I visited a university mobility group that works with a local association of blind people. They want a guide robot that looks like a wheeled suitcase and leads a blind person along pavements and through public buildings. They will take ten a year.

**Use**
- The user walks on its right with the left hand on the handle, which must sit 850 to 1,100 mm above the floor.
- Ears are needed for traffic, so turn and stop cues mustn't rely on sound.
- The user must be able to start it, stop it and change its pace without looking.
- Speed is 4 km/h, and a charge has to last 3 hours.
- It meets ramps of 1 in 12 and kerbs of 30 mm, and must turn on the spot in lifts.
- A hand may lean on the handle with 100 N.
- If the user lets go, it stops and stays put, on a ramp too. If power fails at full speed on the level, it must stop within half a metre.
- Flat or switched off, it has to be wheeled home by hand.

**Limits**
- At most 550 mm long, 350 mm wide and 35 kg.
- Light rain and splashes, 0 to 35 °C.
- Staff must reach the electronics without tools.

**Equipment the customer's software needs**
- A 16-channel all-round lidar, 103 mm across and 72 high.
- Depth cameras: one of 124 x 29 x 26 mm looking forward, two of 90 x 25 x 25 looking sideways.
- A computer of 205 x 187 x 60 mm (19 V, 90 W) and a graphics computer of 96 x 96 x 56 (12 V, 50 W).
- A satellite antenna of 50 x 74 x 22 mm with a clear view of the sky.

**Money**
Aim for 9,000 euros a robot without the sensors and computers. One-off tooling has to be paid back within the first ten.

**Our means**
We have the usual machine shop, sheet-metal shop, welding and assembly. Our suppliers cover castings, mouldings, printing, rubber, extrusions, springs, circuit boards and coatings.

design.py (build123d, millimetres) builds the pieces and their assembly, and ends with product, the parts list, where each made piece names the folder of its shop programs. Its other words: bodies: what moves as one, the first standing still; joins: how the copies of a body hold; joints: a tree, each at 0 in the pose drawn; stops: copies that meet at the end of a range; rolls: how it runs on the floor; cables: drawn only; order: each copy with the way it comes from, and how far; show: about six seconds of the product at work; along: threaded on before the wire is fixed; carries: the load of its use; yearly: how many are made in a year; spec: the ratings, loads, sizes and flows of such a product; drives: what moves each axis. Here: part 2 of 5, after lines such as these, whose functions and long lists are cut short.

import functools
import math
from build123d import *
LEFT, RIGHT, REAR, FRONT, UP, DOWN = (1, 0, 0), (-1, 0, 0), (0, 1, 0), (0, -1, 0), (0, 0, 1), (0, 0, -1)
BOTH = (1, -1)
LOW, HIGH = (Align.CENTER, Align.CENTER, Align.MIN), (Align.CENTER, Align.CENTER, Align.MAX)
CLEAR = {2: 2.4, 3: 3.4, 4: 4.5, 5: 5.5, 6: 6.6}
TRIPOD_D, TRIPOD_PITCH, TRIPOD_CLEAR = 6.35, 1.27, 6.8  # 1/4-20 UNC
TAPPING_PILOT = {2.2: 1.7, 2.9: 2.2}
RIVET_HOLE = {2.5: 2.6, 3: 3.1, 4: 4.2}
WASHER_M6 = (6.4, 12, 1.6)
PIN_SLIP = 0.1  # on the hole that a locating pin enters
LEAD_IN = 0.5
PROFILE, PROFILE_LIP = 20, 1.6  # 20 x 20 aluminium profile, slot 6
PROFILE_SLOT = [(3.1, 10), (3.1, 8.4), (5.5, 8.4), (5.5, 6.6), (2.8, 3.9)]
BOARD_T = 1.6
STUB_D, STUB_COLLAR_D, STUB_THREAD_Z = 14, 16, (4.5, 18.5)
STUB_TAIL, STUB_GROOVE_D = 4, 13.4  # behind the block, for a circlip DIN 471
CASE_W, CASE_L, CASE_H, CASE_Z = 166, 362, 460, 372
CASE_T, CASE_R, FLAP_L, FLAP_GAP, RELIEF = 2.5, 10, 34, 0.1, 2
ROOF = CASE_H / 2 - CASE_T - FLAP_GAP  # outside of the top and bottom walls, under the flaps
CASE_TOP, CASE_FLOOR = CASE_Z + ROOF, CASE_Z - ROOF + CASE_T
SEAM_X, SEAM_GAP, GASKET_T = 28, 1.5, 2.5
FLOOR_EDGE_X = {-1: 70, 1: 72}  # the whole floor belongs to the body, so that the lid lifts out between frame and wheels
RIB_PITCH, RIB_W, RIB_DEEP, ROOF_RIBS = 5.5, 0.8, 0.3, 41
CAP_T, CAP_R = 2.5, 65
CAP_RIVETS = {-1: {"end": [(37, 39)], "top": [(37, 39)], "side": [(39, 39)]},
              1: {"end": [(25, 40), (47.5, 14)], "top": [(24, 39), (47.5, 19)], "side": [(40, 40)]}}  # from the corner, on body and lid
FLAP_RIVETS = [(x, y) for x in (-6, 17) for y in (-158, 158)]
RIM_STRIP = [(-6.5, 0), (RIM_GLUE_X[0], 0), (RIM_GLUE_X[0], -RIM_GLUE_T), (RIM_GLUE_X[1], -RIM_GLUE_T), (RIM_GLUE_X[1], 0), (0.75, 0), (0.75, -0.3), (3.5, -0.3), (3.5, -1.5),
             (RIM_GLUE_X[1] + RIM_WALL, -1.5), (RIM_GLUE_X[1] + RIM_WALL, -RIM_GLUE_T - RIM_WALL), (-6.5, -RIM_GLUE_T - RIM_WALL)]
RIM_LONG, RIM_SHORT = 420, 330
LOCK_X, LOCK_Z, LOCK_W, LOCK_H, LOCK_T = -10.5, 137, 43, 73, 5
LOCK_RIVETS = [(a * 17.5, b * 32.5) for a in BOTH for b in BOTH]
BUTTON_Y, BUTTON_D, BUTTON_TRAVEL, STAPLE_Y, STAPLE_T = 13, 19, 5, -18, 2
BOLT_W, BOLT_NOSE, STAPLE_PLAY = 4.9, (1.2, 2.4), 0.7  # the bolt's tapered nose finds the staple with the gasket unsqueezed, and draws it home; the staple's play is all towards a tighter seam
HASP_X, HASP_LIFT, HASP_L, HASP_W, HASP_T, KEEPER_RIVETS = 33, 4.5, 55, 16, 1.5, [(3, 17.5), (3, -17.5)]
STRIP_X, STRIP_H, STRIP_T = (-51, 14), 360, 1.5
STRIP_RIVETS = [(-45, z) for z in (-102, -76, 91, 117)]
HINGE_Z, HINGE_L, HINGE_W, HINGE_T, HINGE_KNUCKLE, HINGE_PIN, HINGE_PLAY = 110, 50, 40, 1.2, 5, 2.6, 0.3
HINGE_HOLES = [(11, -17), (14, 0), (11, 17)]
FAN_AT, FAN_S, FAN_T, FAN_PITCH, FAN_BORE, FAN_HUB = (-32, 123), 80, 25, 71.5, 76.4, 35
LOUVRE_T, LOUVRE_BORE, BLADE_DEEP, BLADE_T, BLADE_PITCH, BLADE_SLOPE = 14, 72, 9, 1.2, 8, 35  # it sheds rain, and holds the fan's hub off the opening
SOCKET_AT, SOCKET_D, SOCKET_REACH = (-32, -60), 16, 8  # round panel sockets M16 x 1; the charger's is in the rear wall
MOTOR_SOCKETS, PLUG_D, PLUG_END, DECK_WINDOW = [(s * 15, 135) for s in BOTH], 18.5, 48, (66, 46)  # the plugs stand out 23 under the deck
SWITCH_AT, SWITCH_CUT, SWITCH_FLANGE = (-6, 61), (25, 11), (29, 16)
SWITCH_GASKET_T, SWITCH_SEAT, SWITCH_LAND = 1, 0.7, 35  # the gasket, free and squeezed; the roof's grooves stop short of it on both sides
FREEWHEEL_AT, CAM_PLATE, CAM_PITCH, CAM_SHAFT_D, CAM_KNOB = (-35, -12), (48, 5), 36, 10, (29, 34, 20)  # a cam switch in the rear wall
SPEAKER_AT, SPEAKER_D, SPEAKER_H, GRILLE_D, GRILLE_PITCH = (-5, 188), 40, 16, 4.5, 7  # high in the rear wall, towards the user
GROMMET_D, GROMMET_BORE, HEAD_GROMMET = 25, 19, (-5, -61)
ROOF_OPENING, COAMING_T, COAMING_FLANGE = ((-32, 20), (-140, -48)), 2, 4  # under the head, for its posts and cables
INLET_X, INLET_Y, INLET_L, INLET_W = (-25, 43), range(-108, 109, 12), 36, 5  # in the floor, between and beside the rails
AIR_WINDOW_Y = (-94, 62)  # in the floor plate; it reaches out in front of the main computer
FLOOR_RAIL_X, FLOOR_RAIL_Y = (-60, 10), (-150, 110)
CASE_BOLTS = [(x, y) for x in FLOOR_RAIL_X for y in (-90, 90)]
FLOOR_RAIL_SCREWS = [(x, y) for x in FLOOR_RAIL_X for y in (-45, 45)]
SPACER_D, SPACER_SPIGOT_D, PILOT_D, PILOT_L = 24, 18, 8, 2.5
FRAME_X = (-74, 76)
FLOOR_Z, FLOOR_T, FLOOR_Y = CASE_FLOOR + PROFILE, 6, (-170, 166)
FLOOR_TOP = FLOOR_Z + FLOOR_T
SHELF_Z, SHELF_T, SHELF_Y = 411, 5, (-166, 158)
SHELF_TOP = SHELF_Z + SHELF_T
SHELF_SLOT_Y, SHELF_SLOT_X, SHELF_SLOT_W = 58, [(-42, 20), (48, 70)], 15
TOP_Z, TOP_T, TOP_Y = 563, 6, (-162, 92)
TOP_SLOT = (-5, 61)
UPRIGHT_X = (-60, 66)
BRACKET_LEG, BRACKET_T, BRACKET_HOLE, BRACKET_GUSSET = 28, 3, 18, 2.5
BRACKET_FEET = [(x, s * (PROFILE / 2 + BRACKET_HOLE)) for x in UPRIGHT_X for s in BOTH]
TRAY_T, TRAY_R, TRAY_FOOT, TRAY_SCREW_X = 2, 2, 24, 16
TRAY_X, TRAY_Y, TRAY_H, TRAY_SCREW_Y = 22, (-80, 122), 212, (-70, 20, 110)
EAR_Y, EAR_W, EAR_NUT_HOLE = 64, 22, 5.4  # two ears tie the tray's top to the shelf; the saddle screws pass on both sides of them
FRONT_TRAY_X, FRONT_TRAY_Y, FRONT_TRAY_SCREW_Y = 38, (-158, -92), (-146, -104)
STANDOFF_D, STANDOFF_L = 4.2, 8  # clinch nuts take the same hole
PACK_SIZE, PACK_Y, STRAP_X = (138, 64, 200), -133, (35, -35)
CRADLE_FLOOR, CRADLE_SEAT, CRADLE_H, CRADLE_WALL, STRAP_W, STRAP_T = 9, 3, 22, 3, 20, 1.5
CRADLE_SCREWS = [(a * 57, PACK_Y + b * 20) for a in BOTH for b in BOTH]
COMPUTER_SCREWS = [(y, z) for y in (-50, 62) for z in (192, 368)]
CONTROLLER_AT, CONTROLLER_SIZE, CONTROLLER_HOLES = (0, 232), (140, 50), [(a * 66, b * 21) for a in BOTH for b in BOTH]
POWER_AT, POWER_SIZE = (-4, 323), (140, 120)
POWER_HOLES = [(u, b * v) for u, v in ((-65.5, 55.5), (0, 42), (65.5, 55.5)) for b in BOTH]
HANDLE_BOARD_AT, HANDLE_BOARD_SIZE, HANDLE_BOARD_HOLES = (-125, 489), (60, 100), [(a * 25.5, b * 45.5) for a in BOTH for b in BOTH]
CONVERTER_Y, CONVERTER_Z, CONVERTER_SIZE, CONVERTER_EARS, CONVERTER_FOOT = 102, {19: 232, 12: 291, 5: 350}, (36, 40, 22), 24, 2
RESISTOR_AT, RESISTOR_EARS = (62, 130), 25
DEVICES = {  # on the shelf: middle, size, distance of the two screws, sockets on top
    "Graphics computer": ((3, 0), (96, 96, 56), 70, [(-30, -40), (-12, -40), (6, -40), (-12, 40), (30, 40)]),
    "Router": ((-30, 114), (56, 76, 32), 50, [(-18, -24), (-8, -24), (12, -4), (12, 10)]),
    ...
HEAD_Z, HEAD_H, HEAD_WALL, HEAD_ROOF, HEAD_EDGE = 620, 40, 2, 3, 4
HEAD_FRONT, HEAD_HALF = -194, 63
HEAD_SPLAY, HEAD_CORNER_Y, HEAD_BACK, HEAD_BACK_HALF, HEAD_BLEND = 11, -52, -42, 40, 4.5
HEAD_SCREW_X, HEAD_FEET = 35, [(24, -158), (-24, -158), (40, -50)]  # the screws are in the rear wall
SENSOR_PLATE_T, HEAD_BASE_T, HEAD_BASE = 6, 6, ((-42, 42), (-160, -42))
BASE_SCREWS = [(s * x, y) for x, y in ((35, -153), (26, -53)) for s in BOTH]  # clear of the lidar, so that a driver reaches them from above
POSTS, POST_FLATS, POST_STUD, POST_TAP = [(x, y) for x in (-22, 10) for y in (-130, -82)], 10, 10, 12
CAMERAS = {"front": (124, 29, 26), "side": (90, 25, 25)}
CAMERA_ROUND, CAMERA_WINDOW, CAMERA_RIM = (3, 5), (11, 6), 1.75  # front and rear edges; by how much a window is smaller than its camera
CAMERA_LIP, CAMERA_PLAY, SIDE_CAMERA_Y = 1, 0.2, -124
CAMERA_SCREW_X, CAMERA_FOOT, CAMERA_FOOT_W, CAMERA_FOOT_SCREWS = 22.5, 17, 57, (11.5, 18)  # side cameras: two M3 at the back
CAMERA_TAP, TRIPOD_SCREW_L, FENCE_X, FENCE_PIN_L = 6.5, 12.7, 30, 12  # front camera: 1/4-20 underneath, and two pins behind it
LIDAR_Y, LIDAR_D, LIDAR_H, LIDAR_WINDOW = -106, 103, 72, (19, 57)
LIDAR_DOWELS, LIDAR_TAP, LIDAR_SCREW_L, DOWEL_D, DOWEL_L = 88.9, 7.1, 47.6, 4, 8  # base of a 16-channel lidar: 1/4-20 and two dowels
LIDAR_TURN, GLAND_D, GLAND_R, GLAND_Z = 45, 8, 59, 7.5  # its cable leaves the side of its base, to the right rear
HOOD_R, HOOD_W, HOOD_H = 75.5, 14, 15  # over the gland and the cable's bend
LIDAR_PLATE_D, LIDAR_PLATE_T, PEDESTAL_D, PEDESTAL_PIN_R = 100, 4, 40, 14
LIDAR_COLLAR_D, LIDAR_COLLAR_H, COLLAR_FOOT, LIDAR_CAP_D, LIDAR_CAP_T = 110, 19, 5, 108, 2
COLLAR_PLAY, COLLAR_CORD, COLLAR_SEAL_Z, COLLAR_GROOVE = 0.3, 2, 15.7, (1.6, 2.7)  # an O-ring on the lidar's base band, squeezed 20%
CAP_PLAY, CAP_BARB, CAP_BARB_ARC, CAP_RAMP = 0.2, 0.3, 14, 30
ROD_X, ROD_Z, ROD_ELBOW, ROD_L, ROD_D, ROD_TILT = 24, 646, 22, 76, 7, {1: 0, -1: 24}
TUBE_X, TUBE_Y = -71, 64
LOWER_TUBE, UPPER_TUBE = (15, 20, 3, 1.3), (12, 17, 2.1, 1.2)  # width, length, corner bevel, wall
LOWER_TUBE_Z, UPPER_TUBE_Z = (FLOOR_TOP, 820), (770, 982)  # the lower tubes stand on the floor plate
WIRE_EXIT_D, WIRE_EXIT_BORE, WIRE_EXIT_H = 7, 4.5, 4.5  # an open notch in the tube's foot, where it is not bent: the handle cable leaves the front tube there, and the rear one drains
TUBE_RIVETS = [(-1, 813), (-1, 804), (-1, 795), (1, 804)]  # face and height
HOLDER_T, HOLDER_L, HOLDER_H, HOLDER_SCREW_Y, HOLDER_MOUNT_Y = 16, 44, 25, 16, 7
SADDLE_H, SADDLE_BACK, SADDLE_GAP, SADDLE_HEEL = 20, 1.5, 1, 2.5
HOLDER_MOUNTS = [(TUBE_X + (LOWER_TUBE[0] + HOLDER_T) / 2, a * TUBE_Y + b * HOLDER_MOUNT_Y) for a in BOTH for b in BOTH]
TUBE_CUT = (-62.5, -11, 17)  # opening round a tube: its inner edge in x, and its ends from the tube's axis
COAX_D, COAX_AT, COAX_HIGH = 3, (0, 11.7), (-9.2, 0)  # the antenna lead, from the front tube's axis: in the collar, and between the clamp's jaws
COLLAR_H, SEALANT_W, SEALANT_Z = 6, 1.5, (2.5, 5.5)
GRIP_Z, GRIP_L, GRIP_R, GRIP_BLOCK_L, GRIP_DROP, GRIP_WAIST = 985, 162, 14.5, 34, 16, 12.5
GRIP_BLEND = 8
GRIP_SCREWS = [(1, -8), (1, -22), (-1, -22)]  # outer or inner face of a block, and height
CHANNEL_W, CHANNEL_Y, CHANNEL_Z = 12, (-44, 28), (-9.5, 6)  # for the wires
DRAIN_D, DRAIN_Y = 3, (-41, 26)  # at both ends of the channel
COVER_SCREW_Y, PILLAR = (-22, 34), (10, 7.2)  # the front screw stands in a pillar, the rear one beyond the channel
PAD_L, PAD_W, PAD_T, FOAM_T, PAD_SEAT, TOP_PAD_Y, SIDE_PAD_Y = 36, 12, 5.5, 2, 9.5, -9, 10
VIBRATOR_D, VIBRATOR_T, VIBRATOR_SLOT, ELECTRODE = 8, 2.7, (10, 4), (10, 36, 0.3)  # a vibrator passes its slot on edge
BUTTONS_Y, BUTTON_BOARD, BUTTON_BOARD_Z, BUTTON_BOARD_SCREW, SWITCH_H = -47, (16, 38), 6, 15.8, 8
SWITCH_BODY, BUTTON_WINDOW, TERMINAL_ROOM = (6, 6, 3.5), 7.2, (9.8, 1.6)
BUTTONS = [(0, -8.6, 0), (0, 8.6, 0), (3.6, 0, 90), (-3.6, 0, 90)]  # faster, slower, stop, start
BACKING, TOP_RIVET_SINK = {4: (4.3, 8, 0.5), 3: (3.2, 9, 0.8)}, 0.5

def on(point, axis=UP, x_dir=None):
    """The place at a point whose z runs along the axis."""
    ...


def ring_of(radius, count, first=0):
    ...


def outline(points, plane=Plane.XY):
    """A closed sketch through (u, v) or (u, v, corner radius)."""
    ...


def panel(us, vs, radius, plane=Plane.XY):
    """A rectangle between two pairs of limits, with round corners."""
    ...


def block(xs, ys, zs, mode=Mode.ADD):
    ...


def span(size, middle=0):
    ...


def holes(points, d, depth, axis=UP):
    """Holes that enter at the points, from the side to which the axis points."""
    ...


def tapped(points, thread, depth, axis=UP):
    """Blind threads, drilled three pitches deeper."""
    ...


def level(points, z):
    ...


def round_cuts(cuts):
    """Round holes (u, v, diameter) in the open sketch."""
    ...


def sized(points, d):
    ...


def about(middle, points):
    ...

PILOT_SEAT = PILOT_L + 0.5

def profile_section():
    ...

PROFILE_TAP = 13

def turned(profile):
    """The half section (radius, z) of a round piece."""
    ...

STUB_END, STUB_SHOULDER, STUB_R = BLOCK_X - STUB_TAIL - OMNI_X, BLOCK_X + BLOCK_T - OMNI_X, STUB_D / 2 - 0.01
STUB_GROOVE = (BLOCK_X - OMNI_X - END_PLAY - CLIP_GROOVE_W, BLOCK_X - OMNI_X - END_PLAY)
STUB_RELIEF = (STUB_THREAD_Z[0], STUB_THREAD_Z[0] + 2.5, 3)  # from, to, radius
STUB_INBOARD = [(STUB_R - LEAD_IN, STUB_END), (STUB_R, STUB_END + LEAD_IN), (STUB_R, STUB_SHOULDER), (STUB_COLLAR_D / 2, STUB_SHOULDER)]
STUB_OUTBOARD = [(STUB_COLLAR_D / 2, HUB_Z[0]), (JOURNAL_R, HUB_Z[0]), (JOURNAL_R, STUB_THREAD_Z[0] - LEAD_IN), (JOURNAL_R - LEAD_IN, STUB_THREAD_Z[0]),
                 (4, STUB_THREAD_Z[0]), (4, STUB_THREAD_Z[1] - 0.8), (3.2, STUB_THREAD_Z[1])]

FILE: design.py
def make_stub_axle():
    start, end, root = STUB_RELIEF
    with BuildPart() as axle:
        revolve(turned([(0, STUB_END), *STUB_INBOARD, *STUB_OUTBOARD, (0, STUB_THREAD_Z[1])]), Axis.Z)
        revolve(turned([(root, start), (root + 2, start), (root + 2, end), (root, end)]), Axis.Z, mode=Mode.SUBTRACT)
        revolve(turned([(r, z) for r, way in zip((STUB_GROOVE_D / 2, STUB_D), BOTH) for z in STUB_GROOVE[::way]]), Axis.Z, mode=Mode.SUBTRACT)
    return axle.part


# Case

RIM_X = {side: SEAM_X + side * SEAM_GAP / 2 for side in BOTH}  # side 1 is the lid, -1 the body
FLAP_X = {side: side * (CASE_W / 2 - CASE_R - RELIEF) for side in BOTH}
FLAPS = {-1: {1: FLAP_L, -1: FLAP_L}, 1: {1: FLAP_L, -1: CASE_R + 0.5}}  # their lengths at top and bottom; the lid's lower ones only round the edge
WALL_HALF, ROOF_HALF = ROOF - CASE_R - RELIEF, CASE_L / 2 - CASE_R - RELIEF
ROOF_RIB_Y = [RIB_PITCH * (k - (ROOF_RIBS - 1) / 2) for k in range(ROOF_RIBS)]


def rib_places(side):
    first = RIM_X[side] + side * RIB_PITCH / 2
    return [first + side * RIB_PITCH * k for k in range(int(abs(FLAP_X[side] - first) / RIB_PITCH + 0.8))]


def cap_rivets(side, faces=("end", "top", "side")):
    """Each rivet of a corner cap, from the corner of the shell: the point under its head, and its axis."""
    marks = CAP_RIVETS[side]
    rivets = {"end": [((-a, CAP_T, -b), REAR) for a, b in marks["end"]], "top": [((-a, -b, CAP_T - TOP_RIVET_SINK), UP) for a, b in marks["top"]], "side": [((CAP_T, -a, -b), LEFT) for a, b in marks["side"]]}
    return [rivet for face in faces for rivet in rivets[face]]


def corner_rivets(side, faces=("end", "top", "side")):
    """The same for all four corners of body or lid, from the middle of the case; the lid has no floor to rivet to."""
    return [(tuple(s * (size / 2 + p) for s, size, p in zip(signs, (CASE_W, CASE_L, CASE_H), point)), tuple(s * a for s, a in zip(signs, axis)))
            for sy in BOTH for sz in BOTH for signs in [(side, sy, sz)] for point, axis in cap_rivets(side, faces) if FLAPS[side][sz] == FLAP_L or axis != UP]


def hinge_rivets(side):
    return [(SEAM_X + side * x, s * HINGE_Z + z) for s in BOTH for x, z in HINGE_HOLES]


LOCK_HOLES = [(LOCK_X + x, s * LOCK_Z + z) for s in BOTH for x, z in LOCK_RIVETS]
HASP_Z = [s * (LOCK_Z + STAPLE_Y) for s in BOTH]
KEEPER_HOLES = [(HASP_X + x, hasp + z) for hasp in HASP_Z for x, z in KEEPER_RIVETS]
FAN_SCREWS, CAM_SCREWS = ([(a * pitch / 2, b * pitch / 2) for a in BOTH for b in BOTH] for pitch in (FAN_PITCH, CAM_PITCH))
FAN_HOLES, CAM_HOLES = about(FAN_AT, FAN_SCREWS), about(FREEWHEEL_AT, CAM_SCREWS)
GRILLE = about(SPEAKER_AT, [(0, 0), *ring_of(GRILLE_PITCH, 6), *ring_of(2 * GRILLE_PITCH, 12)])
LAND_X, LAND_RIBS = span(SWITCH_LAND, SWITCH_AT[0]), [y for y in ROOF_RIB_Y if abs(y - SWITCH_AT[1]) < SWITCH_FLANGE[1] / 2 + RIB_W]


def end_holes(points, d, way):
    holes([(x, way[1] * CASE_L / 2, z) for x, z in points], d, CASE_T, way)


def case_shell(side):
    face, rim = side * CASE_W / 2, RIM_X[side]

    def channel(reach, thick, plane, low):
        return outline([(low, -reach), (face, -reach, CASE_R), (face, reach, CASE_R), (rim, reach), (rim, reach - thick),
                        (face - side * thick, reach - thick, CASE_R - thick), (face - side * thick, thick - reach, CASE_R - thick), (low, thick - reach)], plane)

    def flap(length):
        return [(y, WALL_HALF), (y, z, CASE_R), (y - length, z), (y - length, z - CASE_T), (y - CASE_T, z - CASE_T, CASE_R - CASE_T), (y - CASE_T, WALL_HALF)]

    y, z = CASE_L / 2, CASE_H / 2
    with BuildPart() as rib:
        with BuildSketch(Plane.YZ):
            Rectangle(CASE_L + 2, CASE_H + 2)
            RectangleRounded(CASE_L - 2 * RIB_DEEP, CASE_H - 2 * RIB_DEEP, CASE_R - RIB_DEEP, mode=Mode.SUBTRACT)
        extrude(amount=RIB_W / 2, both=True)
    with BuildPart() as roof_rib:
        foot, low = ROOF - CASE_R - 1, ROOF - RIB_DEEP
        extrude(outline([(rim, low), (face - side * RIB_DEEP, low, CASE_R - RIB_DEEP), (face - side * RIB_DEEP, foot),
                         (face + side, foot), (face + side, ROOF + 1), (rim, ROOF + 1)], Plane.XZ), amount=RIB_W / 2, both=True)
    with BuildPart() as shell:
        extrude(channel(y, CASE_T, Plane.XY, rim), amount=WALL_HALF, both=True)
        extrude(channel(ROOF, CASE_T, Plane.XZ, FLOOR_EDGE_X[side]), amount=ROOF_HALF, both=True)
        for a in BOTH:
            for b, length in FLAPS[side].items():
                extrude(outline([(a * p[0], b * p[1], *p[2:]) for p in flap(length)], Plane.YZ.offset((rim + FLAP_X[side]) / 2)), amount=abs(rim - FLAP_X[side]) / 2, both=True)
        with Locations(*[(x, 0, 0) for x in rib_places(side)]):
            add(rib.part, mode=Mode.SUBTRACT)
        with Locations(*[(0, at, 0) for at in ROOF_RIB_Y]):
            add(roof_rib.part, mode=Mode.SUBTRACT)
        with Locations(*[on(point, axis) for point, axis in corner_rivets(side)]):
            Cylinder(RIVET_HOLE[4] / 2, 9, align=HIGH, mode=Mode.SUBTRACT)
        end_holes(hinge_rivets(side), RIVET_HOLE[3], REAR)
    return shell.part


def tube_opening():
    """Across the case: the cut for a handle tube runs more than half way round the fold."""
    x, z = CASE_R - CASE_W / 2, ROOF - CASE_R
    return [(TUBE_CUT[0], z), (TUBE_CUT[0], z + 2 * CASE_R), (x - 3 * CASE_R, z + 2 * CASE_R), (x, z)]


def roof_opening(more=0.0, height=0.0):
    xs, ys = ((low - more, high + more) for low, high in ROOF_OPENING)
    return panel(xs, ys, 9 + more, Plane.XY.offset(height))


def make_case_body():
    with BuildPart() as body:
        add(case_shell(-1))
        for s in BOTH:
            holes(level(FLAP_RIVETS, s * CASE_H / 2), RIVET_HOLE[3], 6, (0, 0, s))
            extrude(outline(tube_opening(), Plane.XZ.offset(-s * TUBE_Y - TUBE_CUT[2])), amount=TUBE_CUT[2] - TUBE_CUT[1], mode=Mode.SUBTRACT)
        end_holes(LOCK_HOLES, RIVET_HOLE[2.5], FRONT)
        end_holes(STRIP_RIVETS, RIVET_HOLE[3], FRONT)
        end_holes(FAN_HOLES + CAM_HOLES, CLEAR[4], REAR)
        end_holes([FAN_AT], LOUVRE_BORE, REAR)
        end_holes([FREEWHEEL_AT], CAM_SHAFT_D, REAR)
        end_holes([SOCKET_AT], SOCKET_D + 0.2, REAR)
        end_holes(GRILLE, GRILLE_D, REAR)
        block(LAND_X, (LAND_RIBS[0] - RIB_W, LAND_RIBS[-1] + RIB_W), (ROOF - CASE_T, ROOF))
        with BuildSketch(Plane.XY.offset(ROOF)):
            add(roof_opening())
            with Locations(SWITCH_AT):
                Rectangle(*SWITCH_CUT)
        extrude(amount=-CASE_T, mode=Mode.SUBTRACT)
        with BuildSketch(Plane.XY.offset(-ROOF)):
            with Locations(*CASE_BOLTS):
                Circle(SPACER_SPIGOT_D / 2 + 0.2)
            with Locations(*MOTOR_SOCKETS):
                Circle(SOCKET_D / 2 + 0.1)
            with Locations(*[(x, y) for x in INLET_X for y in INLET_Y]):
                SlotOverall(INLET_L, INLET_W)
        extrude(amount=CASE_T, mode=Mode.SUBTRACT)
    return body.part


def make_case_lid():
    with BuildPart() as lid:
        add(case_shell(1))
        end_holes(KEEPER_HOLES, RIVET_HOLE[3], FRONT)
    return lid.part


@functools.cache
def corner_cap(side, lower=False):
    """Its origin is the shell's corner; it is thicker where no flap lies under it. The lid's lower caps only turn under the edges."""
    def corner(out, top):
        with BuildPart() as solid:
            block((-2 * CAP_R, out), (-2 * CAP_R, out), (-2 * CAP_R, top))
            fillet(solid.edges(), CASE_R + out)
        return solid.part

    with BuildPart() as over_flap:
        add(corner(0, 0))
        block((-CAP_R, 1), (-FLAP_L - 0.3, 1), (-CAP_R, 1), Mode.INTERSECT)
    with BuildPart() as cap:
        add(corner(CAP_T, CAP_T))
        for axis in (LEFT, REAR, UP):
            with Locations(on((CAP_T, CAP_T, CAP_T), axis)):
                Cylinder(CAP_R, 4 * CAP_R, mode=Mode.INTERSECT)
        add(corner(0, -CASE_T - FLAP_GAP), mode=Mode.SUBTRACT)
        add(over_flap.part, mode=Mode.SUBTRACT)
        if side > 0:
            split(bisect_by=Plane.YZ.offset(RIM_X[1] - CASE_W / 2))
        with Locations(*[on(point, axis) for point, axis in cap_rivets(side)]):
            Cylinder(RIVET_HOLE[4] / 2, 6, align=HIGH, mode=Mode.SUBTRACT)
            Cylinder(4, TOP_RIVET_SINK, align=LOW, mode=Mode.SUBTRACT)
        if lower:
            block((-2 * CAP_R, FLOOR_EDGE_X[1] - CASE_W / 2), (-2 * CAP_R, -CASE_R), (-CASE_R, CAP_T), Mode.SUBTRACT)
    return cap.part


def make_body_cap_a():
    return corner_cap(-1)


def make_body_cap_b():
    return mirror(corner_cap(-1), Plane.XZ)


def make_lid_cap_a():
    return corner_cap(1)


def make_lid_cap_b():
    return mirror(corner_cap(1), Plane.XZ)


def make_lower_lid_cap_a():
    return corner_cap(1, True)


def make_lower_lid_cap_b():
    return mirror(corner_cap(1, True), Plane.XZ)


def make_seam_gasket():
    """One length of tape on the body's rim, up the front, over the roof and down the rear; the hasps keep it squeezed by 0.9 to 1."""
    y, z = CASE_L / 2, CASE_H / 2
    outside = [(y, -WALL_HALF), (y, z, CASE_R), (y - FLAP_L, z), (y - FLAP_L, ROOF)]
    inside = [(y - CASE_T, ROOF - CASE_T, CASE_R - CASE_T), (y - CASE_T, -WALL_HALF)]
    points = [*inside, *outside, *[(-p[0], *p[1:]) for p in reversed(inside + outside)]]
    with BuildPart() as gasket:
        extrude(outline(points, Plane.YZ.offset(RIM_X[-1])), amount=GASKET_T, dir=LEFT)
    return gasket.part


def make_roof_coaming():
    """Glued into the roof, it keeps what runs there out of the opening; the head's base overhangs it. Its origin is on the roof."""
    height = CASE_T + HEAD_Z - HEAD_BASE_T - 1 - CASE_TOP
    with BuildPart() as coaming:
        extrude(roof_opening(-0.2, -CASE_T), amount=height)
        extrude(roof_opening(COAMING_FLANGE), amount=COAMING_T)
        extrude(roof_opening(-0.2 - COAMING_T, -CASE_T), amount=height, mode=Mode.SUBTRACT)
    return coaming.part


def make_fan_louvre():
    """Lies on the inside of the rear wall at z = 0, with y up. Its blades fall towards the outside; the lowest is a dam."""
    slope = math.radians(BLADE_SLOPE)
    rise, thick = BLADE_DEEP * math.tan(slope), BLADE_T / math.cos(slope)
    with BuildPart() as blades:
        with BuildSketch(Plane.YZ):
            with Locations(*[(y - LOUVRE_BORE / 2, 0) for y in range(0, LOUVRE_BORE, BLADE_PITCH)]):
                add(outline([(0, 0), (rise, BLADE_DEEP), (rise - thick, BLADE_DEEP), (-thick, 0)]))
        extrude(amount=FAN_BORE / 2, both=True)
    with BuildPart() as louvre:
        with BuildSketch():
            RectangleRounded(FAN_S, FAN_S, 4)
            Circle(LOUVRE_BORE / 2, mode=Mode.SUBTRACT)
        extrude(amount=LOUVRE_T)
        add(blades.part)
        holes([(0, 0, LOUVRE_T)], FAN_BORE, LOUVRE_T - BLADE_DEEP)
        holes(level(FAN_SCREWS, LOUVRE_T), CLEAR[4], LOUVRE_T)
    return louvre.part


def rim_strip(length):
    """Held inside the body's rim by a bead of elastic polyurethane glue in its channel, so that the shell can grow along it; it backs the gasket and guides the lid."""
    with BuildPart() as strip:
        extrude(outline(RIM_STRIP), amount=length / 2, both=True)
    return strip.part


def make_long_rim_strip():
    return rim_strip(RIM_LONG)


def make_short_rim_strip():
    return rim_strip(RIM_SHORT)


def make_lock_strip():
    with BuildPart() as strip:
        with BuildSketch():
            add(panel(STRIP_X, span(STRIP_H), 4))
            round_cuts(sized(LOCK_HOLES, RIVET_HOLE[2.5]) + sized(STRIP_RIVETS, RIVET_HOLE[3]))
        extrude(amount=STRIP_T)
    return strip.part


def collar_well(height):
    """Round the tube and the antenna lead."""
    with BuildSketch(Plane.XY.offset(height)) as well:
        add(outline(tube_points(LOWER_TUBE, -SEALANT_W)))
        with Locations(COAX_AT):
            Circle(COAX_D / 2 + SEALANT_W)
    return well.sketch


def make_tube_collar():
    """Closes the opening round a handle tube. The antenna's plug goes through before the tube, and its lead into the notch. Its origin is on the tube's axis, on the case top."""
    face, ys = -CASE_W / 2 - TUBE_X, (TUBE_CUT[1] - 4, TUBE_CUT[2] + 4)
    with BuildPart() as collar:
        extrude(outline([(14, 0), (14, COLLAR_H, 3), (face - 2, COLLAR_H, 7), (face - 2, -CASE_R - 1), (face, -CASE_R - 1), (face, 0, CASE_R)], Plane.XZ.offset(-ys[1])), amount=ys[1] - ys[0])
        with BuildSketch():
            add(outline(tube_points(LOWER_TUBE, -0.2)))
            SlotCenterPoint((0, 0), COAX_AT, COAX_D + 0.4)
        extrude(amount=CASE_R, both=True, mode=Mode.SUBTRACT)
        extrude(collar_well(SEALANT_Z[0]), amount=COLLAR_H, mode=Mode.SUBTRACT)
    return collar.part


def collar_sealant(leads):
    with BuildPart() as sealant:
        extrude(collar_well(SEALANT_Z[0]), amount=SEALANT_Z[1] - SEALANT_Z[0])
        extrude(outline(tube_points(LOWER_TUBE)), amount=COLLAR_H, both=True, mode=Mode.SUBTRACT)
        if leads:
            holes(level(leads, COLLAR_H), COAX_D, COLLAR_H)
    return sealant.part


def make_front_sealant():
    return collar_sealant([COAX_AT])


def make_rear_sealant():
    return collar_sealant([])


def make_lock_case():
    with BuildPart() as case:
        extrude(panel(span(LOCK_W), span(LOCK_H), 2), amount=LOCK_T)
        chamfer(case.faces().sort_by(Axis.Z)[-1].edges(), 0.8)
        with Locations((0, BUTTON_Y + BUTTON_TRAVEL / 2, LOCK_T)):
            Cone(14, 12, 2, align=LOW)
        for s in BOTH:  # guards on either side of the hasp
            block(span(28), span(2, STAPLE_Y + s * (HASP_W / 2 + 2)), (LOCK_T, LOCK_T + 2.5))
        block(span(16), span(4, STAPLE_Y), (0, LOCK_T), Mode.SUBTRACT)
        block(span(5), (STAPLE_Y - 4, BUTTON_Y + 3 + BUTTON_TRAVEL), (1.4, 3.6), Mode.SUBTRACT)
        block(span(5), (BUTTON_Y - 3, BUTTON_Y + 3 + BUTTON_TRAVEL), (1.4, LOCK_T + 2), Mode.SUBTRACT)
        holes(level(LOCK_RIVETS, LOCK_T), RIVET_HOLE[2.5], LOCK_T)
    return case.part


def make_lock_button():
    tip = STAPLE_Y - STAPLE_T / 2 - BOLT_NOSE[1]
    flank = [(BOLT_W / 2 - BOLT_NOSE[0], tip), (BOLT_W / 2, tip + BOLT_NOSE[1]), (BOLT_W / 2, BUTTON_Y)]
    with BuildPart() as button:
        with Locations((0, BUTTON_Y, LOCK_T + 2.05)):
            Cylinder(BUTTON_D / 2, 6, align=LOW)
        fillet(button.faces().sort_by(Axis.Z)[-1].edges(), 2)
        holes([(0, BUTTON_Y, LOCK_T + 8.05)], 10, 0.6)
        block(span(1.2), span(7, BUTTON_Y), (LOCK_T + 4, LOCK_T + 9), Mode.SUBTRACT)  # keyhole
        block(span(BOLT_W), span(6, BUTTON_Y), (1.45, LOCK_T + 3))
        extrude(outline(flank + [(-x, y) for x, y in reversed(flank)], Plane.XY.offset(1.45)), amount=2.1, dir=UP)  # the bolt, through the hasp's staple
    return button.part


def make_hasp():
    """Its origin is on the lid's face, under the pin."""
    staple = LOCK_X - HASP_X
    with BuildPart() as hasp:
        extrude(outline([(-HASP_L, -HASP_W / 2, 2), (-16, -HASP_W / 2), (-12, -10), (-5, -10), (-4, -9), (0, -9),
                         (0, 9), (-4, 9), (-5, 10), (-12, 10), (-16, HASP_W / 2), (-HASP_L, HASP_W / 2, 2)], Plane.XY.offset(LOCK_T)), amount=HASP_T)
        with Locations(on((0, 0, HASP_LIFT), REAR)):
            Cylinder(2.8, 18)
            Cylinder(1.53, 18, mode=Mode.SUBTRACT)
        block(span(12, staple), span(STAPLE_T), (0.3, LOCK_T))
        block(span(BOLT_W + STAPLE_PLAY, staple + STAPLE_PLAY / 2), span(STAPLE_T), (1.4, 3.8), Mode.SUBTRACT)
    return hasp.part


def make_keeper():
    with BuildPart() as keeper:
        extrude(panel((-4, 8), span(43), 2), amount=HASP_T)
        for s in BOTH:
            block(span(5.6), (s * 9.05, s * 13), (0, HASP_LIFT))
            with Locations(on((0, s * 9.05, HASP_LIFT), (0, s, 0))):
                Cylinder(2.8, 3.95, align=LOW)
        with Locations(on((0, 0, HASP_LIFT), REAR)):
            Cylinder(1.5, 20)
        holes(level(KEEPER_RIVETS, HASP_T), RIVET_HOLE[3], HASP_T)
    return keeper.part


def hinge_leaf(side, knuckles):
    pitch = HINGE_L / 5
    with BuildPart() as leaf:
        block((side * (HINGE_KNUCKLE / 2 + 0.2), side * HINGE_W / 2), span(HINGE_L), (0, HINGE_T))
        for k in knuckles:
            y, wide = (k - 2) * pitch, pitch - HINGE_PLAY
            block((0, side * HINGE_KNUCKLE), span(wide, y), (0, HINGE_T))
            with Locations(on((0, y, HINGE_KNUCKLE / 2), REAR)):
                Cylinder(HINGE_KNUCKLE / 2 - 0.02, wide)
        holes([(side * x, y, HINGE_T) for x, y in HINGE_HOLES], RIVET_HOLE[3], HINGE_T)
        holes([(0, HINGE_L / 2, HINGE_KNUCKLE / 2)], HINGE_PIN + 0.06, HINGE_L, REAR)
    return leaf.part


def make_fixed_leaf():
    return hinge_leaf(-1, (0, 2, 4))


def make_moving_leaf():
    return hinge_leaf(1, (1, 3))


def make_hinge_pin():
    """Its origin is under its knob, which rests on the top knuckle."""
    r, knob = HINGE_PIN / 2, HINGE_KNUCKLE / 2 - 0.1
    with BuildPart() as pin:
        revolve(turned([(0, 1 - HINGE_L), (r - 0.5, 1 - HINGE_L), (r, 3 - HINGE_L), (r, 0), (knob, 0), (knob, 1), (r, 2), (r, 4), (knob, 5), (knob, 9, 1.5), (0, 9)]), Axis.Z)
    return pin.part


# Inner frame

RAIL_CORE = PROFILE / 2 - PROFILE_SLOT[-1][1]  # from a face to the floor of its slot
FLOOR_RAIL_HOLES = [((0, -PROFILE / 2, FLOOR_RAIL_Y[1] - y), CLEAR[d], seat) for spots, d, seat in ((CASE_BOLTS, 5, PILOT_SEAT), (FLOOR_RAIL_SCREWS, 4, RAIL_CORE)) for _, y in spots[:2]]


def make_floor_rail():
    """Counterbored from below, for the spacers' pilots and the heads of the screws that hold it under the floor plate."""
    with BuildPart() as rail:
        extrude(profile_section(), amount=FLOOR_RAIL_Y[1] - FLOOR_RAIL_Y[0])
        for point, d, seat in FLOOR_RAIL_HOLES:
            holes([point], d, PROFILE, FRONT)
            holes([point], PILOT_D, seat, FRONT)
    return rail.part


def make_upright():
    with BuildPart() as upright:
        extrude(profile_section(), amount=TOP_Z - FLOOR_TOP)
        holes([(0, 0, TOP_Z - FLOOR_TOP)], 5, PROFILE_TAP)
    return upright.part


def make_corner_bracket():
    """Die-cast, with a gusset on either side."""
    with BuildPart() as bracket:
        extrude(outline([(0, 0), (BRACKET_LEG, 0), (BRACKET_LEG, BRACKET_T), (BRACKET_T, BRACKET_LEG), (0, BRACKET_LEG)]), amount=PROFILE / 2, both=True)
        block((BRACKET_T, BRACKET_LEG), (BRACKET_T, BRACKET_LEG), span(PROFILE - 2 * BRACKET_GUSSET), Mode.SUBTRACT)
        holes([(BRACKET_HOLE, BRACKET_T, 0)], CLEAR[5], BRACKET_T, REAR)
        holes([(BRACKET_T, BRACKET_HOLE, 0)], CLEAR[5], BRACKET_T, LEFT)
    return bracket.part


TRAY_FEET = [(TRAY_X + TRAY_SCREW_X, y) for y in TRAY_SCREW_Y]
TRAY_EARS, EAR_H = [(TRAY_X + TRAY_SCREW_X, s * EAR_Y) for s in BOTH], SHELF_Z - FLOOR_TOP
FRONT_TRAY_FEET = [(FRONT_TRAY_X + TRAY_SCREW_X, y) for y in FRONT_TRAY_SCREW_Y]
RESISTOR_FEET = about(RESISTOR_AT, [(0, s * RESISTOR_EARS) for s in BOTH])
DEVICE_FEET = [(x, y + s * screws / 2) for (x, y), _, screws, _ in DEVICES.values() for s in BOTH]
FLOOR_TAPS = sized(CASE_BOLTS + BRACKET_FEET, 5) + sized(TRAY_FEET + CRADLE_SCREWS + FLOOR_RAIL_SCREWS, 4) + sized(RESISTOR_FEET, 3)
SHELF_TAPS = sized(BRACKET_FEET, 5) + sized(FRONT_TRAY_FEET, 4)
TOP_TAPS = sized(FRONT_TRAY_FEET, 4) + sized(POSTS, 6)


def make_floor_plate():
    with BuildPart() as plate:
        with BuildSketch():
            add(panel(FRAME_X, FLOOR_Y, 6))
            round_cuts(FLOOR_TAPS)
            with Locations((Vector(MOTOR_SOCKETS[0]) + Vector(MOTOR_SOCKETS[1])) / 2):  # the way of the motor leads
                SlotCenterToCenter(math.dist(*MOTOR_SOCKETS), 26, mode=Mode.SUBTRACT)
            add(panel(span(INLET_L, INLET_X[0]), AIR_WINDOW_Y, 6), mode=Mode.SUBTRACT)  # the way of the cooling air
        extrude(amount=FLOOR_T)
    return plate.part


def tube_notches():
    with Locations(*[(TUBE_CUT[0] - 10, s * TUBE_Y + sum(TUBE_CUT[1:]) / 2) for s in BOTH]):
        RectangleRounded(20, TUBE_CUT[2] - TUBE_CUT[1], 2, mode=Mode.SUBTRACT)


def make_shelf():
    with BuildPart() as shelf:
        with BuildSketch():
            add(panel(FRAME_X, SHELF_Y, 6))
            tube_notches()
            with Locations(*[(x + math.copysign(PROFILE / 2, x), 0) for x in UPRIGHT_X]):
                Rectangle(2 * PROFILE + 0.4, PROFILE + 0.4, mode=Mode.SUBTRACT)
            for start, end in SHELF_SLOT_X:
                with Locations(*[((start + end) / 2, s * SHELF_SLOT_Y) for s in BOTH]):
                    SlotOverall(end - start, SHELF_SLOT_W, mode=Mode.SUBTRACT)
            round_cuts(SHELF_TAPS + sized(HOLDER_MOUNTS + TRAY_EARS, CLEAR[4]) + sized(DEVICE_FEET, CLEAR[3]))
        extrude(amount=SHELF_T)
    return shelf.part


def make_top_plate():
    with BuildPart() as plate:
        with BuildSketch():
            add(panel(FRAME_X, TOP_Y, 6))
            tube_notches()
            round_cuts(TOP_TAPS + sized(HOLDER_MOUNTS, CLEAR[4]) + sized([(x, 0) for x in UPRIGHT_X], CLEAR[5]) + [(*HEAD_GROMMET, GROMMET_D + 3), (*TOP_SLOT, 30)])
        extrude(amount=TOP_T)
    return plate.part


TRAY_STANDOFFS = about(CONTROLLER_AT, CONTROLLER_HOLES) + about(POWER_AT, POWER_HOLES)
FRONT_STANDOFFS = about(HANDLE_BOARD_AT, HANDLE_BOARD_HOLES)

CONVERTER_SCREWS = [(CONVERTER_Y, z + s * CONVERTER_EARS) for z in CONVERTER_Z.values() for s in BOTH]


def angle_section(height, foot, plane):
    """Sheet that stands at u = 0, with its foot towards +u."""
    return outline([(0, height), (0, 0, TRAY_R + TRAY_T), (foot, 0), (foot, TRAY_T), (TRAY_T, TRAY_T, TRAY_R), (TRAY_T, height)], plane)


def tray_wall():
    """The flat of the equipment tray's wall, between its bends."""
    low, high = TRAY_R + TRAY_T, EAR_H - TRAY_R - TRAY_T
    ears = [point for y in (EAR_Y, -EAR_Y) for front, rear in [span(EAR_W, y)] for point in ((rear, TRAY_H, 3), (rear, high), (front, high), (front, TRAY_H, 3))]
    return [(TRAY_Y[0], low), (TRAY_Y[1], low), (TRAY_Y[1], TRAY_H), *ears, (TRAY_Y[0], TRAY_H)]


def make_equipment_tray():
    def wall(points):
        return [(TRAY_T, y, z - FLOOR_TOP) for y, z in points]

    with BuildPart() as tray:
        extrude(outline(tray_wall(), Plane.YZ), amount=TRAY_T, dir=LEFT)
        extrude(angle_section(TRAY_FOOT, TRAY_FOOT, Plane.XZ.offset(-TRAY_Y[1])), amount=TRAY_Y[1] - TRAY_Y[0])
        for _, y in TRAY_EARS:
            extrude(angle_section(TRAY_FOOT / 2, TRAY_FOOT, Plane((0, y, EAR_H), LEFT, REAR)), amount=EAR_W / 2, both=True)
        holes([(TRAY_SCREW_X, y, EAR_H) for _, y in TRAY_EARS], EAR_NUT_HOLE, TRAY_T)
        holes([(TRAY_SCREW_X, y, TRAY_T) for y in TRAY_SCREW_Y], CLEAR[4], TRAY_T)
        holes(wall(COMPUTER_SCREWS), CLEAR[4], TRAY_T, LEFT)
        holes(wall(TRAY_STANDOFFS + CONVERTER_SCREWS), STANDOFF_D, TRAY_T, LEFT)
    return tray.part


def make_front_tray():
    """Carries the handle board, and props the top plate under the sensor head."""
    height = TOP_Z - SHELF_TOP
    with BuildPart() as tray:
        extrude(angle_section(height / 2, TRAY_FOOT, Plane.XZ.offset(-FRONT_TRAY_Y[1])), amount=FRONT_TRAY_Y[1] - FRONT_TRAY_Y[0])
        holes([(TRAY_SCREW_X, y, TRAY_T) for y in FRONT_TRAY_SCREW_Y], CLEAR[4], TRAY_T)
        mirror(about=Plane.XY.offset(height / 2))
        holes([(TRAY_T, y, z - SHELF_TOP) for y, z in FRONT_STANDOFFS], STANDOFF_D, TRAY_T, LEFT)
    return tray.part


STRAP_DROP = CRADLE_FLOOR - STRAP_T - 0.5  # the strap passes this far under the pack


def make_battery_cradle():
    """Its origin is under the middle of the pack."""
    w, l = PACK_SIZE[0] + 0.6, PACK_SIZE[1] + 0.6
    screws = about((0, -PACK_Y), CRADLE_SCREWS)
    with BuildPart() as cradle:
        extrude(panel(span(w + 2 * CRADLE_WALL), span(l + 2 * CRADLE_WALL), 6), amount=CRADLE_H)
        extrude(panel(span(w), span(l), 3, Plane.XY.offset(CRADLE_FLOOR)), amount=CRADLE_H, mode=Mode.SUBTRACT)
        for x in STRAP_X:
            block(span(STRAP_W + 2, x), span(2 * l), (0, CRADLE_FLOOR - STRAP_DROP), Mode.SUBTRACT)
            for s in BOTH:
                block(span(STRAP_W + 2, x), (s * PACK_SIZE[1] / 2, s * l), (0, CRADLE_H), Mode.SUBTRACT)
        holes(level(screws, CRADLE_FLOOR), CLEAR[4], CRADLE_FLOOR)
        holes(level(screws, CRADLE_FLOOR), 9, CRADLE_FLOOR - CRADLE_SEAT)
    return cradle.part


def bare_board(size, mounts, d=3.2, corner=3):
    with BuildPart() as board:
        with BuildSketch():
            RectangleRounded(*size, corner)
            round_cuts(sized(mounts, d))
        extrude(amount=BOARD_T)
    return board.part


def make_power_board():
    return bare_board(POWER_SIZE, POWER_HOLES)


def make_handle_board():
    return bare_board(HANDLE_BOARD_SIZE, HANDLE_BOARD_HOLES)


def make_button_board():
    return bare_board(BUTTON_BOARD, [(0, s * BUTTON_BOARD_SCREW) for s in BOTH], 2.4, 1.5)


# Sensor head: its pieces have their origin on the middle line of the robot, at their underside

SPLAY = math.radians(HEAD_SPLAY)
SENSOR_TOP = HEAD_Z + SENSOR_PLATE_T
CAMERA_Z, CAMERA_SET = SENSOR_TOP + CAMERAS["front"][1] / 2, CAMERA_LIP + CAMERA_PLAY
LIDAR_Z = HEAD_Z + HEAD_H
LIDAR_AXES = Location((0, LIDAR_Y, 0), (0, 0, LIDAR_TURN))  # x through its dowels, y along its gland
PLATE_PLAY, NOTCH_PLAY = 0.3, 0.5


def head_half(y):
    return HEAD_HALF + (y - HEAD_FRONT) * math.tan(SPLAY)


def head_plan(inset=0.0):
    half = [(HEAD_HALF, HEAD_FRONT, HEAD_BLEND), (head_half(HEAD_CORNER_Y), HEAD_CORNER_Y, 8), (HEAD_BACK_HALF, HEAD_BACK, 20)]
    with BuildSketch() as plan:
        add(outline(half + [(-p[0], *p[1:]) for p in reversed(half)]))
        if inset:
            offset(amount=-inset)
    return plan.sketch


def head_notch(more=0.0):
    """Round the front handle tube, and open to the rear."""
    return outline([(TUBE_X + x, y - TUBE_Y if y < 0 else 0) for x, y in tube_points(LOWER_TUBE, -NOTCH_PLAY - more) if y < 0 or abs(x) > LOWER_TUBE[0] / 2])


def camera_place(side, back=0.0):
    """On the housing's outside, looking out: side 0 is the front, 1 the left, -1 the right."""
    middle, out = ((0, HEAD_FRONT), FRONT) if side == 0 else ((side * head_half(SIDE_CAMERA_Y), SIDE_CAMERA_Y), (side * math.cos(SPLAY), -math.sin(SPLAY), 0))
    return on((*middle, CAMERA_Z), out, (-out[1], out[0], 0)) * Pos(0, 0, -back)


def camera_size(side):
    return CAMERAS["side" if side else "front"]


def camera_back(side):
    return camera_place(side, CAMERA_SET + camera_size(side)[2])


def plan_of(place):
    return tuple(place.position)[:2]


CAMERA_FEET = [plan_of(camera_back(side) * Pos(s * CAMERA_FOOT_SCREWS[1], 0, -CAMERA_FOOT_SCREWS[0])) for side in BOTH for s in BOTH]
TRIPOD_AT = plan_of(camera_place(0, CAMERA_SET + CAMERAS["front"][2] / 2))
FENCE_PINS = [plan_of(camera_back(0) * Pos(s * FENCE_X, 0, -DOWEL_D / 2)) for s in BOTH]
DOWELS, PEDESTAL_PINS = ([(s * r, 0) for s in BOTH] for r in (LIDAR_DOWELS / 2, PEDESTAL_PIN_R))
PEDESTAL_SEATS = [plan_of(LIDAR_AXES * Pos(pin)) for pin in PEDESTAL_PINS]
SENSOR_TAPS, BASE_TAPS = sized(CAMERA_FEET, 3), sized(BASE_SCREWS, 4)
HEAD_SCREWS, HEAD_TAP = [(s * HEAD_SCREW_X, HEAD_BACK - HEAD_WALL - PLATE_PLAY, SENSOR_PLATE_T / 2) for s in BOTH], 8


def make_head_base():
    """Screwed to the posts from above; the heads of those screws locate the sensor plate."""
    with BuildPart() as base:
        with BuildSketch():
            add(panel(*HEAD_BASE, 6))
            round_cuts(BASE_TAPS + sized(POSTS, CLEAR[6]) + [(0, LIDAR_Y, WASHER_M6[1] + 4), (*HEAD_GROMMET, GROMMET_D + 4)])
        extrude(amount=HEAD_BASE_T)
    return base.part


def make_sensor_plate():
    with BuildPart() as plate:
        with BuildSketch():
            add(head_plan(HEAD_WALL + PLATE_PLAY))
            add(panel((-CASE_W, TUBE_X + LOWER_TUBE[0] / 2 + NOTCH_PLAY + HEAD_WALL + PLATE_PLAY), (-TUBE_Y - LOWER_TUBE[1] / 2 - NOTCH_PLAY - HEAD_WALL - PLATE_PLAY, 0), 2), mode=Mode.SUBTRACT)
            round_cuts(SENSOR_TAPS + sized(POSTS, SCREW_HEADS["ISO7380"][6][0] + 0.3) + sized(BASE_SCREWS, CLEAR[4]) + sized([(0, LIDAR_Y), TRIPOD_AT], TRIPOD_CLEAR))
            round_cuts(sized(FENCE_PINS, DOWEL_D) + sized(PEDESTAL_SEATS, DOWEL_D + PIN_SLIP) + [(*HEAD_GROMMET, GROMMET_D)])
        extrude(amount=SENSOR_PLATE_T)
        tapped(HEAD_SCREWS, 3, HEAD_TAP, REAR)
    return plate.part


def make_head_housing():
    """It is lowered over lidar and cameras. Water that gets in at a window runs down the channel behind its lip, and out."""
    r, top, seal = LIDAR_COLLAR_D / 2, HEAD_H + LIDAR_COLLAR_H, HEAD_H + COLLAR_SEAL_Z
    with BuildPart() as collar:
        revolve(turned([(0, HEAD_H - HEAD_ROOF), (r + COLLAR_FOOT, HEAD_H - HEAD_ROOF), (r + COLLAR_FOOT, HEAD_H), (r, HEAD_H + COLLAR_FOOT), (r, top, 1.5), (0, top)]), Axis.Z)
    with BuildPart() as hood:
        with BuildSketch(Plane.XY.offset(HEAD_H - HEAD_ROOF)):
            SlotCenterPoint((0, HOOD_R / 2), (0, HOOD_R), HOOD_W)
        extrude(amount=HEAD_ROOF + HOOD_H)
        fillet(hood.faces().sort_by(Axis.Z)[-1].edges(), HEAD_WALL)
    with BuildPart() as lidar_room:
        bore, groove = LIDAR_D / 2 + COLLAR_PLAY, LIDAR_D / 2 + COLLAR_GROOVE[0]
        low, high = span(COLLAR_GROOVE[1], seal)
        revolve(turned([(0, HEAD_H - HEAD_ROOF), (bore + LEAD_IN, HEAD_H - HEAD_ROOF), (bore, HEAD_H - HEAD_ROOF + LEAD_IN), (bore, low), (groove, low), (groove, high), (bore, high), (bore, top), (0, top)]), Axis.Z)
        with BuildSketch(Plane.XY.offset(HEAD_H - HEAD_ROOF)):
            SlotCenterPoint((0, HOOD_R / 2), (0, HOOD_R), HOOD_W - 2 * HEAD_WALL)
        extrude(amount=HEAD_ROOF + HOOD_H - HEAD_WALL)
    with BuildPart() as hollow:
        extrude(head_plan(HEAD_WALL), amount=HEAD_H - HEAD_ROOF)
        extrude(head_notch(HEAD_WALL), amount=HEAD_H, both=True, mode=Mode.SUBTRACT)
        for side in (0, 1, -1):
            w, h, deep = camera_size(side)
            with BuildSketch(Plane(Pos(0, 0, -HEAD_Z) * camera_place(side, CAMERA_SET + deep / 2) * on((0, h / 2 + CAMERA_PLAY, 0), FRONT, LEFT))):
                RectangleRounded(w + 2 * CAMERA_PLAY, deep + 2 * CAMERA_PLAY, CAMERA_ROUND[0])
            extrude(amount=HEAD_H)
    with BuildPart() as housing:
        extrude(head_plan(), amount=HEAD_H)
        fillet(housing.faces().sort_by(Axis.Z)[-1].edges(), HEAD_EDGE)
        add(hollow.part, mode=Mode.SUBTRACT)
        with Locations(*level(HEAD_FEET, SENSOR_PLATE_T)):
            Cylinder(3, HEAD_H - SENSOR_PLATE_T - 1, align=LOW)
        for x, y, _ in HEAD_SCREWS:  # pads that the screws draw against the plate's edge
            block(span(6, x), (y, y + HEAD_WALL), (0, SENSOR_PLATE_T))
        with Locations(LIDAR_AXES):
            add([collar.part, hood.part])
            add(lidar_room.part, mode=Mode.SUBTRACT)
        for side in (0, 1, -1):
            with BuildSketch(Plane(Pos(0, 0, -HEAD_Z) * camera_place(side))):
                SlotOverall(*[size - less for size, less in zip(camera_size(side), CAMERA_WINDOW)])
            extrude(amount=HEAD_WALL, both=True, mode=Mode.SUBTRACT)
        extrude(head_notch(), amount=top, both=True, mode=Mode.SUBTRACT)
        holes(HEAD_SCREWS, CLEAR[3], HEAD_WALL + 1, FRONT)
        holes([(s * ROD_X, HEAD_BACK, ROD_Z - HEAD_Z) for s in BOTH], 6.4, HEAD_WALL + 1, REAR)
    return housing.part


def make_lidar_cap():
    """Three barbs, ramped both ways, snap under the lidar's top band and let go at 30 to 50 N; its origin is on the lidar's top."""
    depth, bore, tip, slope = LIDAR_H - LIDAR_WINDOW[1], LIDAR_D / 2 + CAP_PLAY, LIDAR_D / 2 - CAP_BARB, math.tan(math.radians(CAP_RAMP))
    root, crest = CAP_PLAY / slope - depth, -depth - CAP_BARB / slope
    edge = 2 * crest - root - 0.2
    with BuildPart() as barb:
        revolve(turned([(bore + 1, root), (bore, root), (tip, crest), (tip, crest - 0.2), (bore, edge), (bore + 1, edge)]), Axis.Z, CAP_BARB_ARC)
    with BuildPart() as cap:
        revolve(turned([(0, 0), (bore, 0), (bore, edge), (LIDAR_CAP_D / 2, edge, 1), (LIDAR_CAP_D / 2, LIDAR_CAP_T, 2), (0, LIDAR_CAP_T)]), Axis.Z)
        with PolarLocations(0, 3):
            add(barb.part)
    return cap.part


PEDESTAL_H, PEDESTAL_PIN_DEEP = LIDAR_Z - LIDAR_PLATE_T - SENSOR_TOP, 4.5


def make_lidar_pedestal():
    """Two pins in each end carry the lidar's heading down to the sensor plate."""
    with BuildPart() as pedestal:
        Cylinder(PEDESTAL_D / 2, PEDESTAL_H, align=LOW)
        Hole(TRIPOD_CLEAR / 2)
        holes(level(PEDESTAL_PINS, PEDESTAL_H), DOWEL_D, PEDESTAL_PIN_DEEP)
        holes(level(PEDESTAL_PINS, 0), DOWEL_D, PEDESTAL_PIN_DEEP, DOWN)
    return pedestal.part


def make_lidar_plate():
    with BuildPart() as plate:
        with BuildSketch():
            Circle(LIDAR_PLATE_D / 2)
            round_cuts([(0, 0, TRIPOD_CLEAR)] + sized(DOWELS, DOWEL_D) + sized(PEDESTAL_PINS, DOWEL_D + PIN_SLIP))
        extrude(amount=LIDAR_PLATE_T)
    return plate.part


def make_side_camera_bracket():
    """Stands behind the camera at y = 0, with its foot towards +y."""
    rise, (inward, feet) = CAMERA_Z - SENSOR_TOP, CAMERA_FOOT_SCREWS
    with BuildPart() as bracket:
        extrude(angle_section(rise + 8, CAMERA_FOOT, Plane.YZ), amount=CAMERA_FOOT_W / 2, both=True)
        holes([(s * CAMERA_SCREW_X, TRAY_T, rise) for s in BOTH], CLEAR[3], TRAY_T, REAR)
        holes([(s * feet, inward, TRAY_T) for s in BOTH], CLEAR[3], TRAY_T)
    return bracket.part


# Handle

def tube_points(tube, inset=0.0):
    x, y, bevel = tube[0] / 2 - inset, tube[1] / 2 - inset, round(tube[2] - 0.6 * inset, 1)
    return [(x, y - bevel), (x - bevel, y), (bevel - x, y), (-x, y - bevel), (-x, bevel - y), (bevel - x, -y), (x - bevel, -y), (x, bevel - y)]


def tube_section(tube):
    with BuildSketch() as section:
        add(outline(tube_points(tube)))
        add(outline(tube_points(tube, tube[3])), mode=Mode.SUBTRACT)
    return section.sketch


def wall_holes(tube, foot, marks):
    """Holes in a tube's narrow faces: each point, and the way that its face looks."""
    return [((0, face * tube[1] / 2, z - foot), (0, face, 0)) for face, z in marks]


LOWER_RIVET_HOLES = wall_holes(LOWER_TUBE, LOWER_TUBE_Z[0], TUBE_RIVETS)
UPPER_RIVET_HOLES = wall_holes(UPPER_TUBE, UPPER_TUBE_Z[0], TUBE_RIVETS)
UPPER_PILOTS = wall_holes(UPPER_TUBE, UPPER_TUBE_Z[0] - GRIP_Z, GRIP_SCREWS)


def make_lower_tube():
    with BuildPart() as tube:
        extrude(tube_section(LOWER_TUBE), amount=LOWER_TUBE_Z[1] - LOWER_TUBE_Z[0])
        for point, way in LOWER_RIVET_HOLES:
            holes([point], RIVET_HOLE[3], 3, way)
        with BuildSketch(Plane.XZ):
            SlotCenterToCenter(2 * WIRE_EXIT_H, WIRE_EXIT_D, rotation=90)
        extrude(amount=LOWER_TUBE[1], dir=REAR, mode=Mode.SUBTRACT)
    return tube.part


def make_upper_tube():
    with BuildPart() as tube:
        extrude(tube_section(UPPER_TUBE), amount=UPPER_TUBE_Z[1] - UPPER_TUBE_Z[0])
        for marks, d in ((UPPER_RIVET_HOLES, RIVET_HOLE[3]), (UPPER_PILOTS, TAPPING_PILOT[2.9])):
            for point, way in marks:
                holes([point], d, 3, way)
    return tube.part


HOLDER_X = (LOWER_TUBE[0] / 2, LOWER_TUBE[0] / 2 + HOLDER_T)
SADDLE_X = (-LOWER_TUBE[0] / 2 - SADDLE_BACK, LOWER_TUBE[0] / 2)


def make_tube_holder():
    """Hangs under the shelf or the top plate. Its origin is on the tube's axis, at the height of the saddle screws."""
    with BuildPart() as holder:
        block(HOLDER_X, span(HOLDER_L), span(HOLDER_H))
        holes([(HOLDER_X[1], s * HOLDER_SCREW_Y, 0) for s in BOTH], CLEAR[4], HOLDER_T, LEFT)
        tapped([(sum(HOLDER_X) / 2, s * HOLDER_MOUNT_Y, HOLDER_H / 2) for s in BOTH], 4, 12)
    return holder.part


def saddle_plan():
    """Each leg rocks on a heel outside its screw, so that the thin back is not bent."""
    (back, heel), seat, y, end = SADDLE_X, -LOWER_TUBE[0] / 2, LOWER_TUBE[1] / 2 + 0.1, HOLDER_L / 2
    leg = [(back, -end, 1), (heel, -end, 1), (heel, SADDLE_HEEL - end), (heel - SADDLE_GAP, -y, 1), (seat, -y, 3.5)]
    return outline(leg + [(p[0], -p[1], *p[2:]) for p in reversed(leg)])


def make_tube_saddle():
    with BuildPart() as saddle:
        extrude(saddle_plan(), amount=SADDLE_H / 2, both=True)
        holes([(SADDLE_X[1], s * HOLDER_SCREW_Y, 0) for s in BOTH], 4, SADDLE_X[1] - SADDLE_X[0], LEFT)
    return saddle.part


BAR_HALF = GRIP_L / 2 - GRIP_BLOCK_L
GRIP_SINK, COVER_SCREW_Z = 3.5, -9.5
PADS = [on((0, TOP_PAD_Y, PAD_SEAT), UP, REAR)] + [on((s * PAD_SEAT, SIDE_PAD_Y, 0), (s, 0, 0), REAR) for s in BOTH]


def grip_screws(end):
    """The screws of one end block: the point under each head, and its axis."""
    return [((0, end * (TUBE_Y + face * (GRIP_BLOCK_L / 2 - GRIP_SINK)), z), (0, end * face, 0)) for face, z in GRIP_SCREWS]


@functools.cache
def grip_skin():
    """Cover and body as one, with the origin in the middle of their seam."""
    with BuildPart() as bar:
        with BuildSketch(Plane.XZ):
            with BuildLine():
                CenterArc((0, 0), GRIP_R, 0, 180)
                EllipticalCenterArc((0, 0), GRIP_R, GRIP_WAIST, start_angle=180, arc_size=180)
            make_face()
        extrude(amount=BAR_HALF + GRIP_BLEND, both=True)
    with BuildPart() as end:
        with BuildSketch(Plane.XZ.offset(-BAR_HALF)):
            with Locations((0, -GRIP_DROP / 2)):
                SlotCenterToCenter(GRIP_DROP, 2 * GRIP_R, rotation=90)
        extrude(amount=-GRIP_BLOCK_L)
        fillet(end.faces().sort_by(Axis.Y)[0].edges(), GRIP_BLEND)
        fillet(end.faces().sort_by(Axis.Y)[-1].edges(), 1.5)
    with BuildPart() as grip:
        add(end.part)
        mirror(about=Plane.XZ)
        add(bar.part)
        with BuildSketch(Plane.XY.offset(CHANNEL_Z[0])):
            add(panel(span(CHANNEL_W), CHANNEL_Y, 1))
            with Locations((0, COVER_SCREW_Y[0])):
                SlotOverall(*PILLAR, rotation=90, mode=Mode.SUBTRACT)
        extrude(amount=CHANNEL_Z[1] - CHANNEL_Z[0], mode=Mode.SUBTRACT)
        block(span(BUTTON_BOARD[0] + 0.6), span(BUTTON_BOARD[1] + 0.6, BUTTONS_Y), (-3, BUTTON_BOARD_Z), Mode.SUBTRACT)
        with BuildSketch(*[Plane(pad) for pad in PADS]):
            RectangleRounded(PAD_L + 1, PAD_W + 1, 3.5)
        extrude(amount=GRIP_R, mode=Mode.SUBTRACT)
        with BuildSketch(*[Plane(pad) for pad in PADS]):
            SlotOverall(*VIBRATOR_SLOT)
        extrude(amount=CHANNEL_W / 2 - PAD_SEAT - 1, mode=Mode.SUBTRACT)
    return grip.part


def make_grip_body():
    with BuildPart() as body:
        add(grip_skin())
        split(bisect_by=Plane.XY, keep=Keep.BOTTOM)
        with BuildSketch(Plane.XY.offset(UPPER_TUBE_Z[1] - GRIP_Z)):
            with Locations(*[(0, s * TUBE_Y) for s in BOTH]):
                add(outline(tube_points(UPPER_TUBE, -0.1)))
        extrude(amount=-3 * GRIP_R, mode=Mode.SUBTRACT)
        for point, axis in grip_screws(1) + grip_screws(-1):
            holes([point], 3.2, GRIP_BLOCK_L / 2, axis)
            holes([point], 6.2, GRIP_SINK + 1, tuple(-a for a in axis))
        holes([(0, y, 0) for y in COVER_SCREW_Y], 3.2, GRIP_R)
        holes([(0, y, COVER_SCREW_Z) for y in COVER_SCREW_Y], 5.8, GRIP_R)
        holes([(0, y, CHANNEL_Z[0]) for y in DRAIN_Y], DRAIN_D, GRIP_R)
    return body.part


SWITCHES = [Location((x, BUTTONS_Y + y, BUTTON_BOARD_Z), (0, 0, turn)) for x, y, turn in BUTTONS]


def button_room(height):
    """The window over the button board, and under it room for the switches' terminals."""
    with BuildPart() as room:
        with Locations(*SWITCHES):
            Box(BUTTON_WINDOW, BUTTON_WINDOW + 0.2, height, align=LOW)
            Box(TERMINAL_ROOM[0], BUTTON_WINDOW + 0.2, TERMINAL_ROOM[1], align=LOW)
        with Locations((0, BUTTONS_Y, BUTTON_BOARD_Z)):
            Box(BUTTON_WINDOW, 12, height, align=LOW)
    return room.part
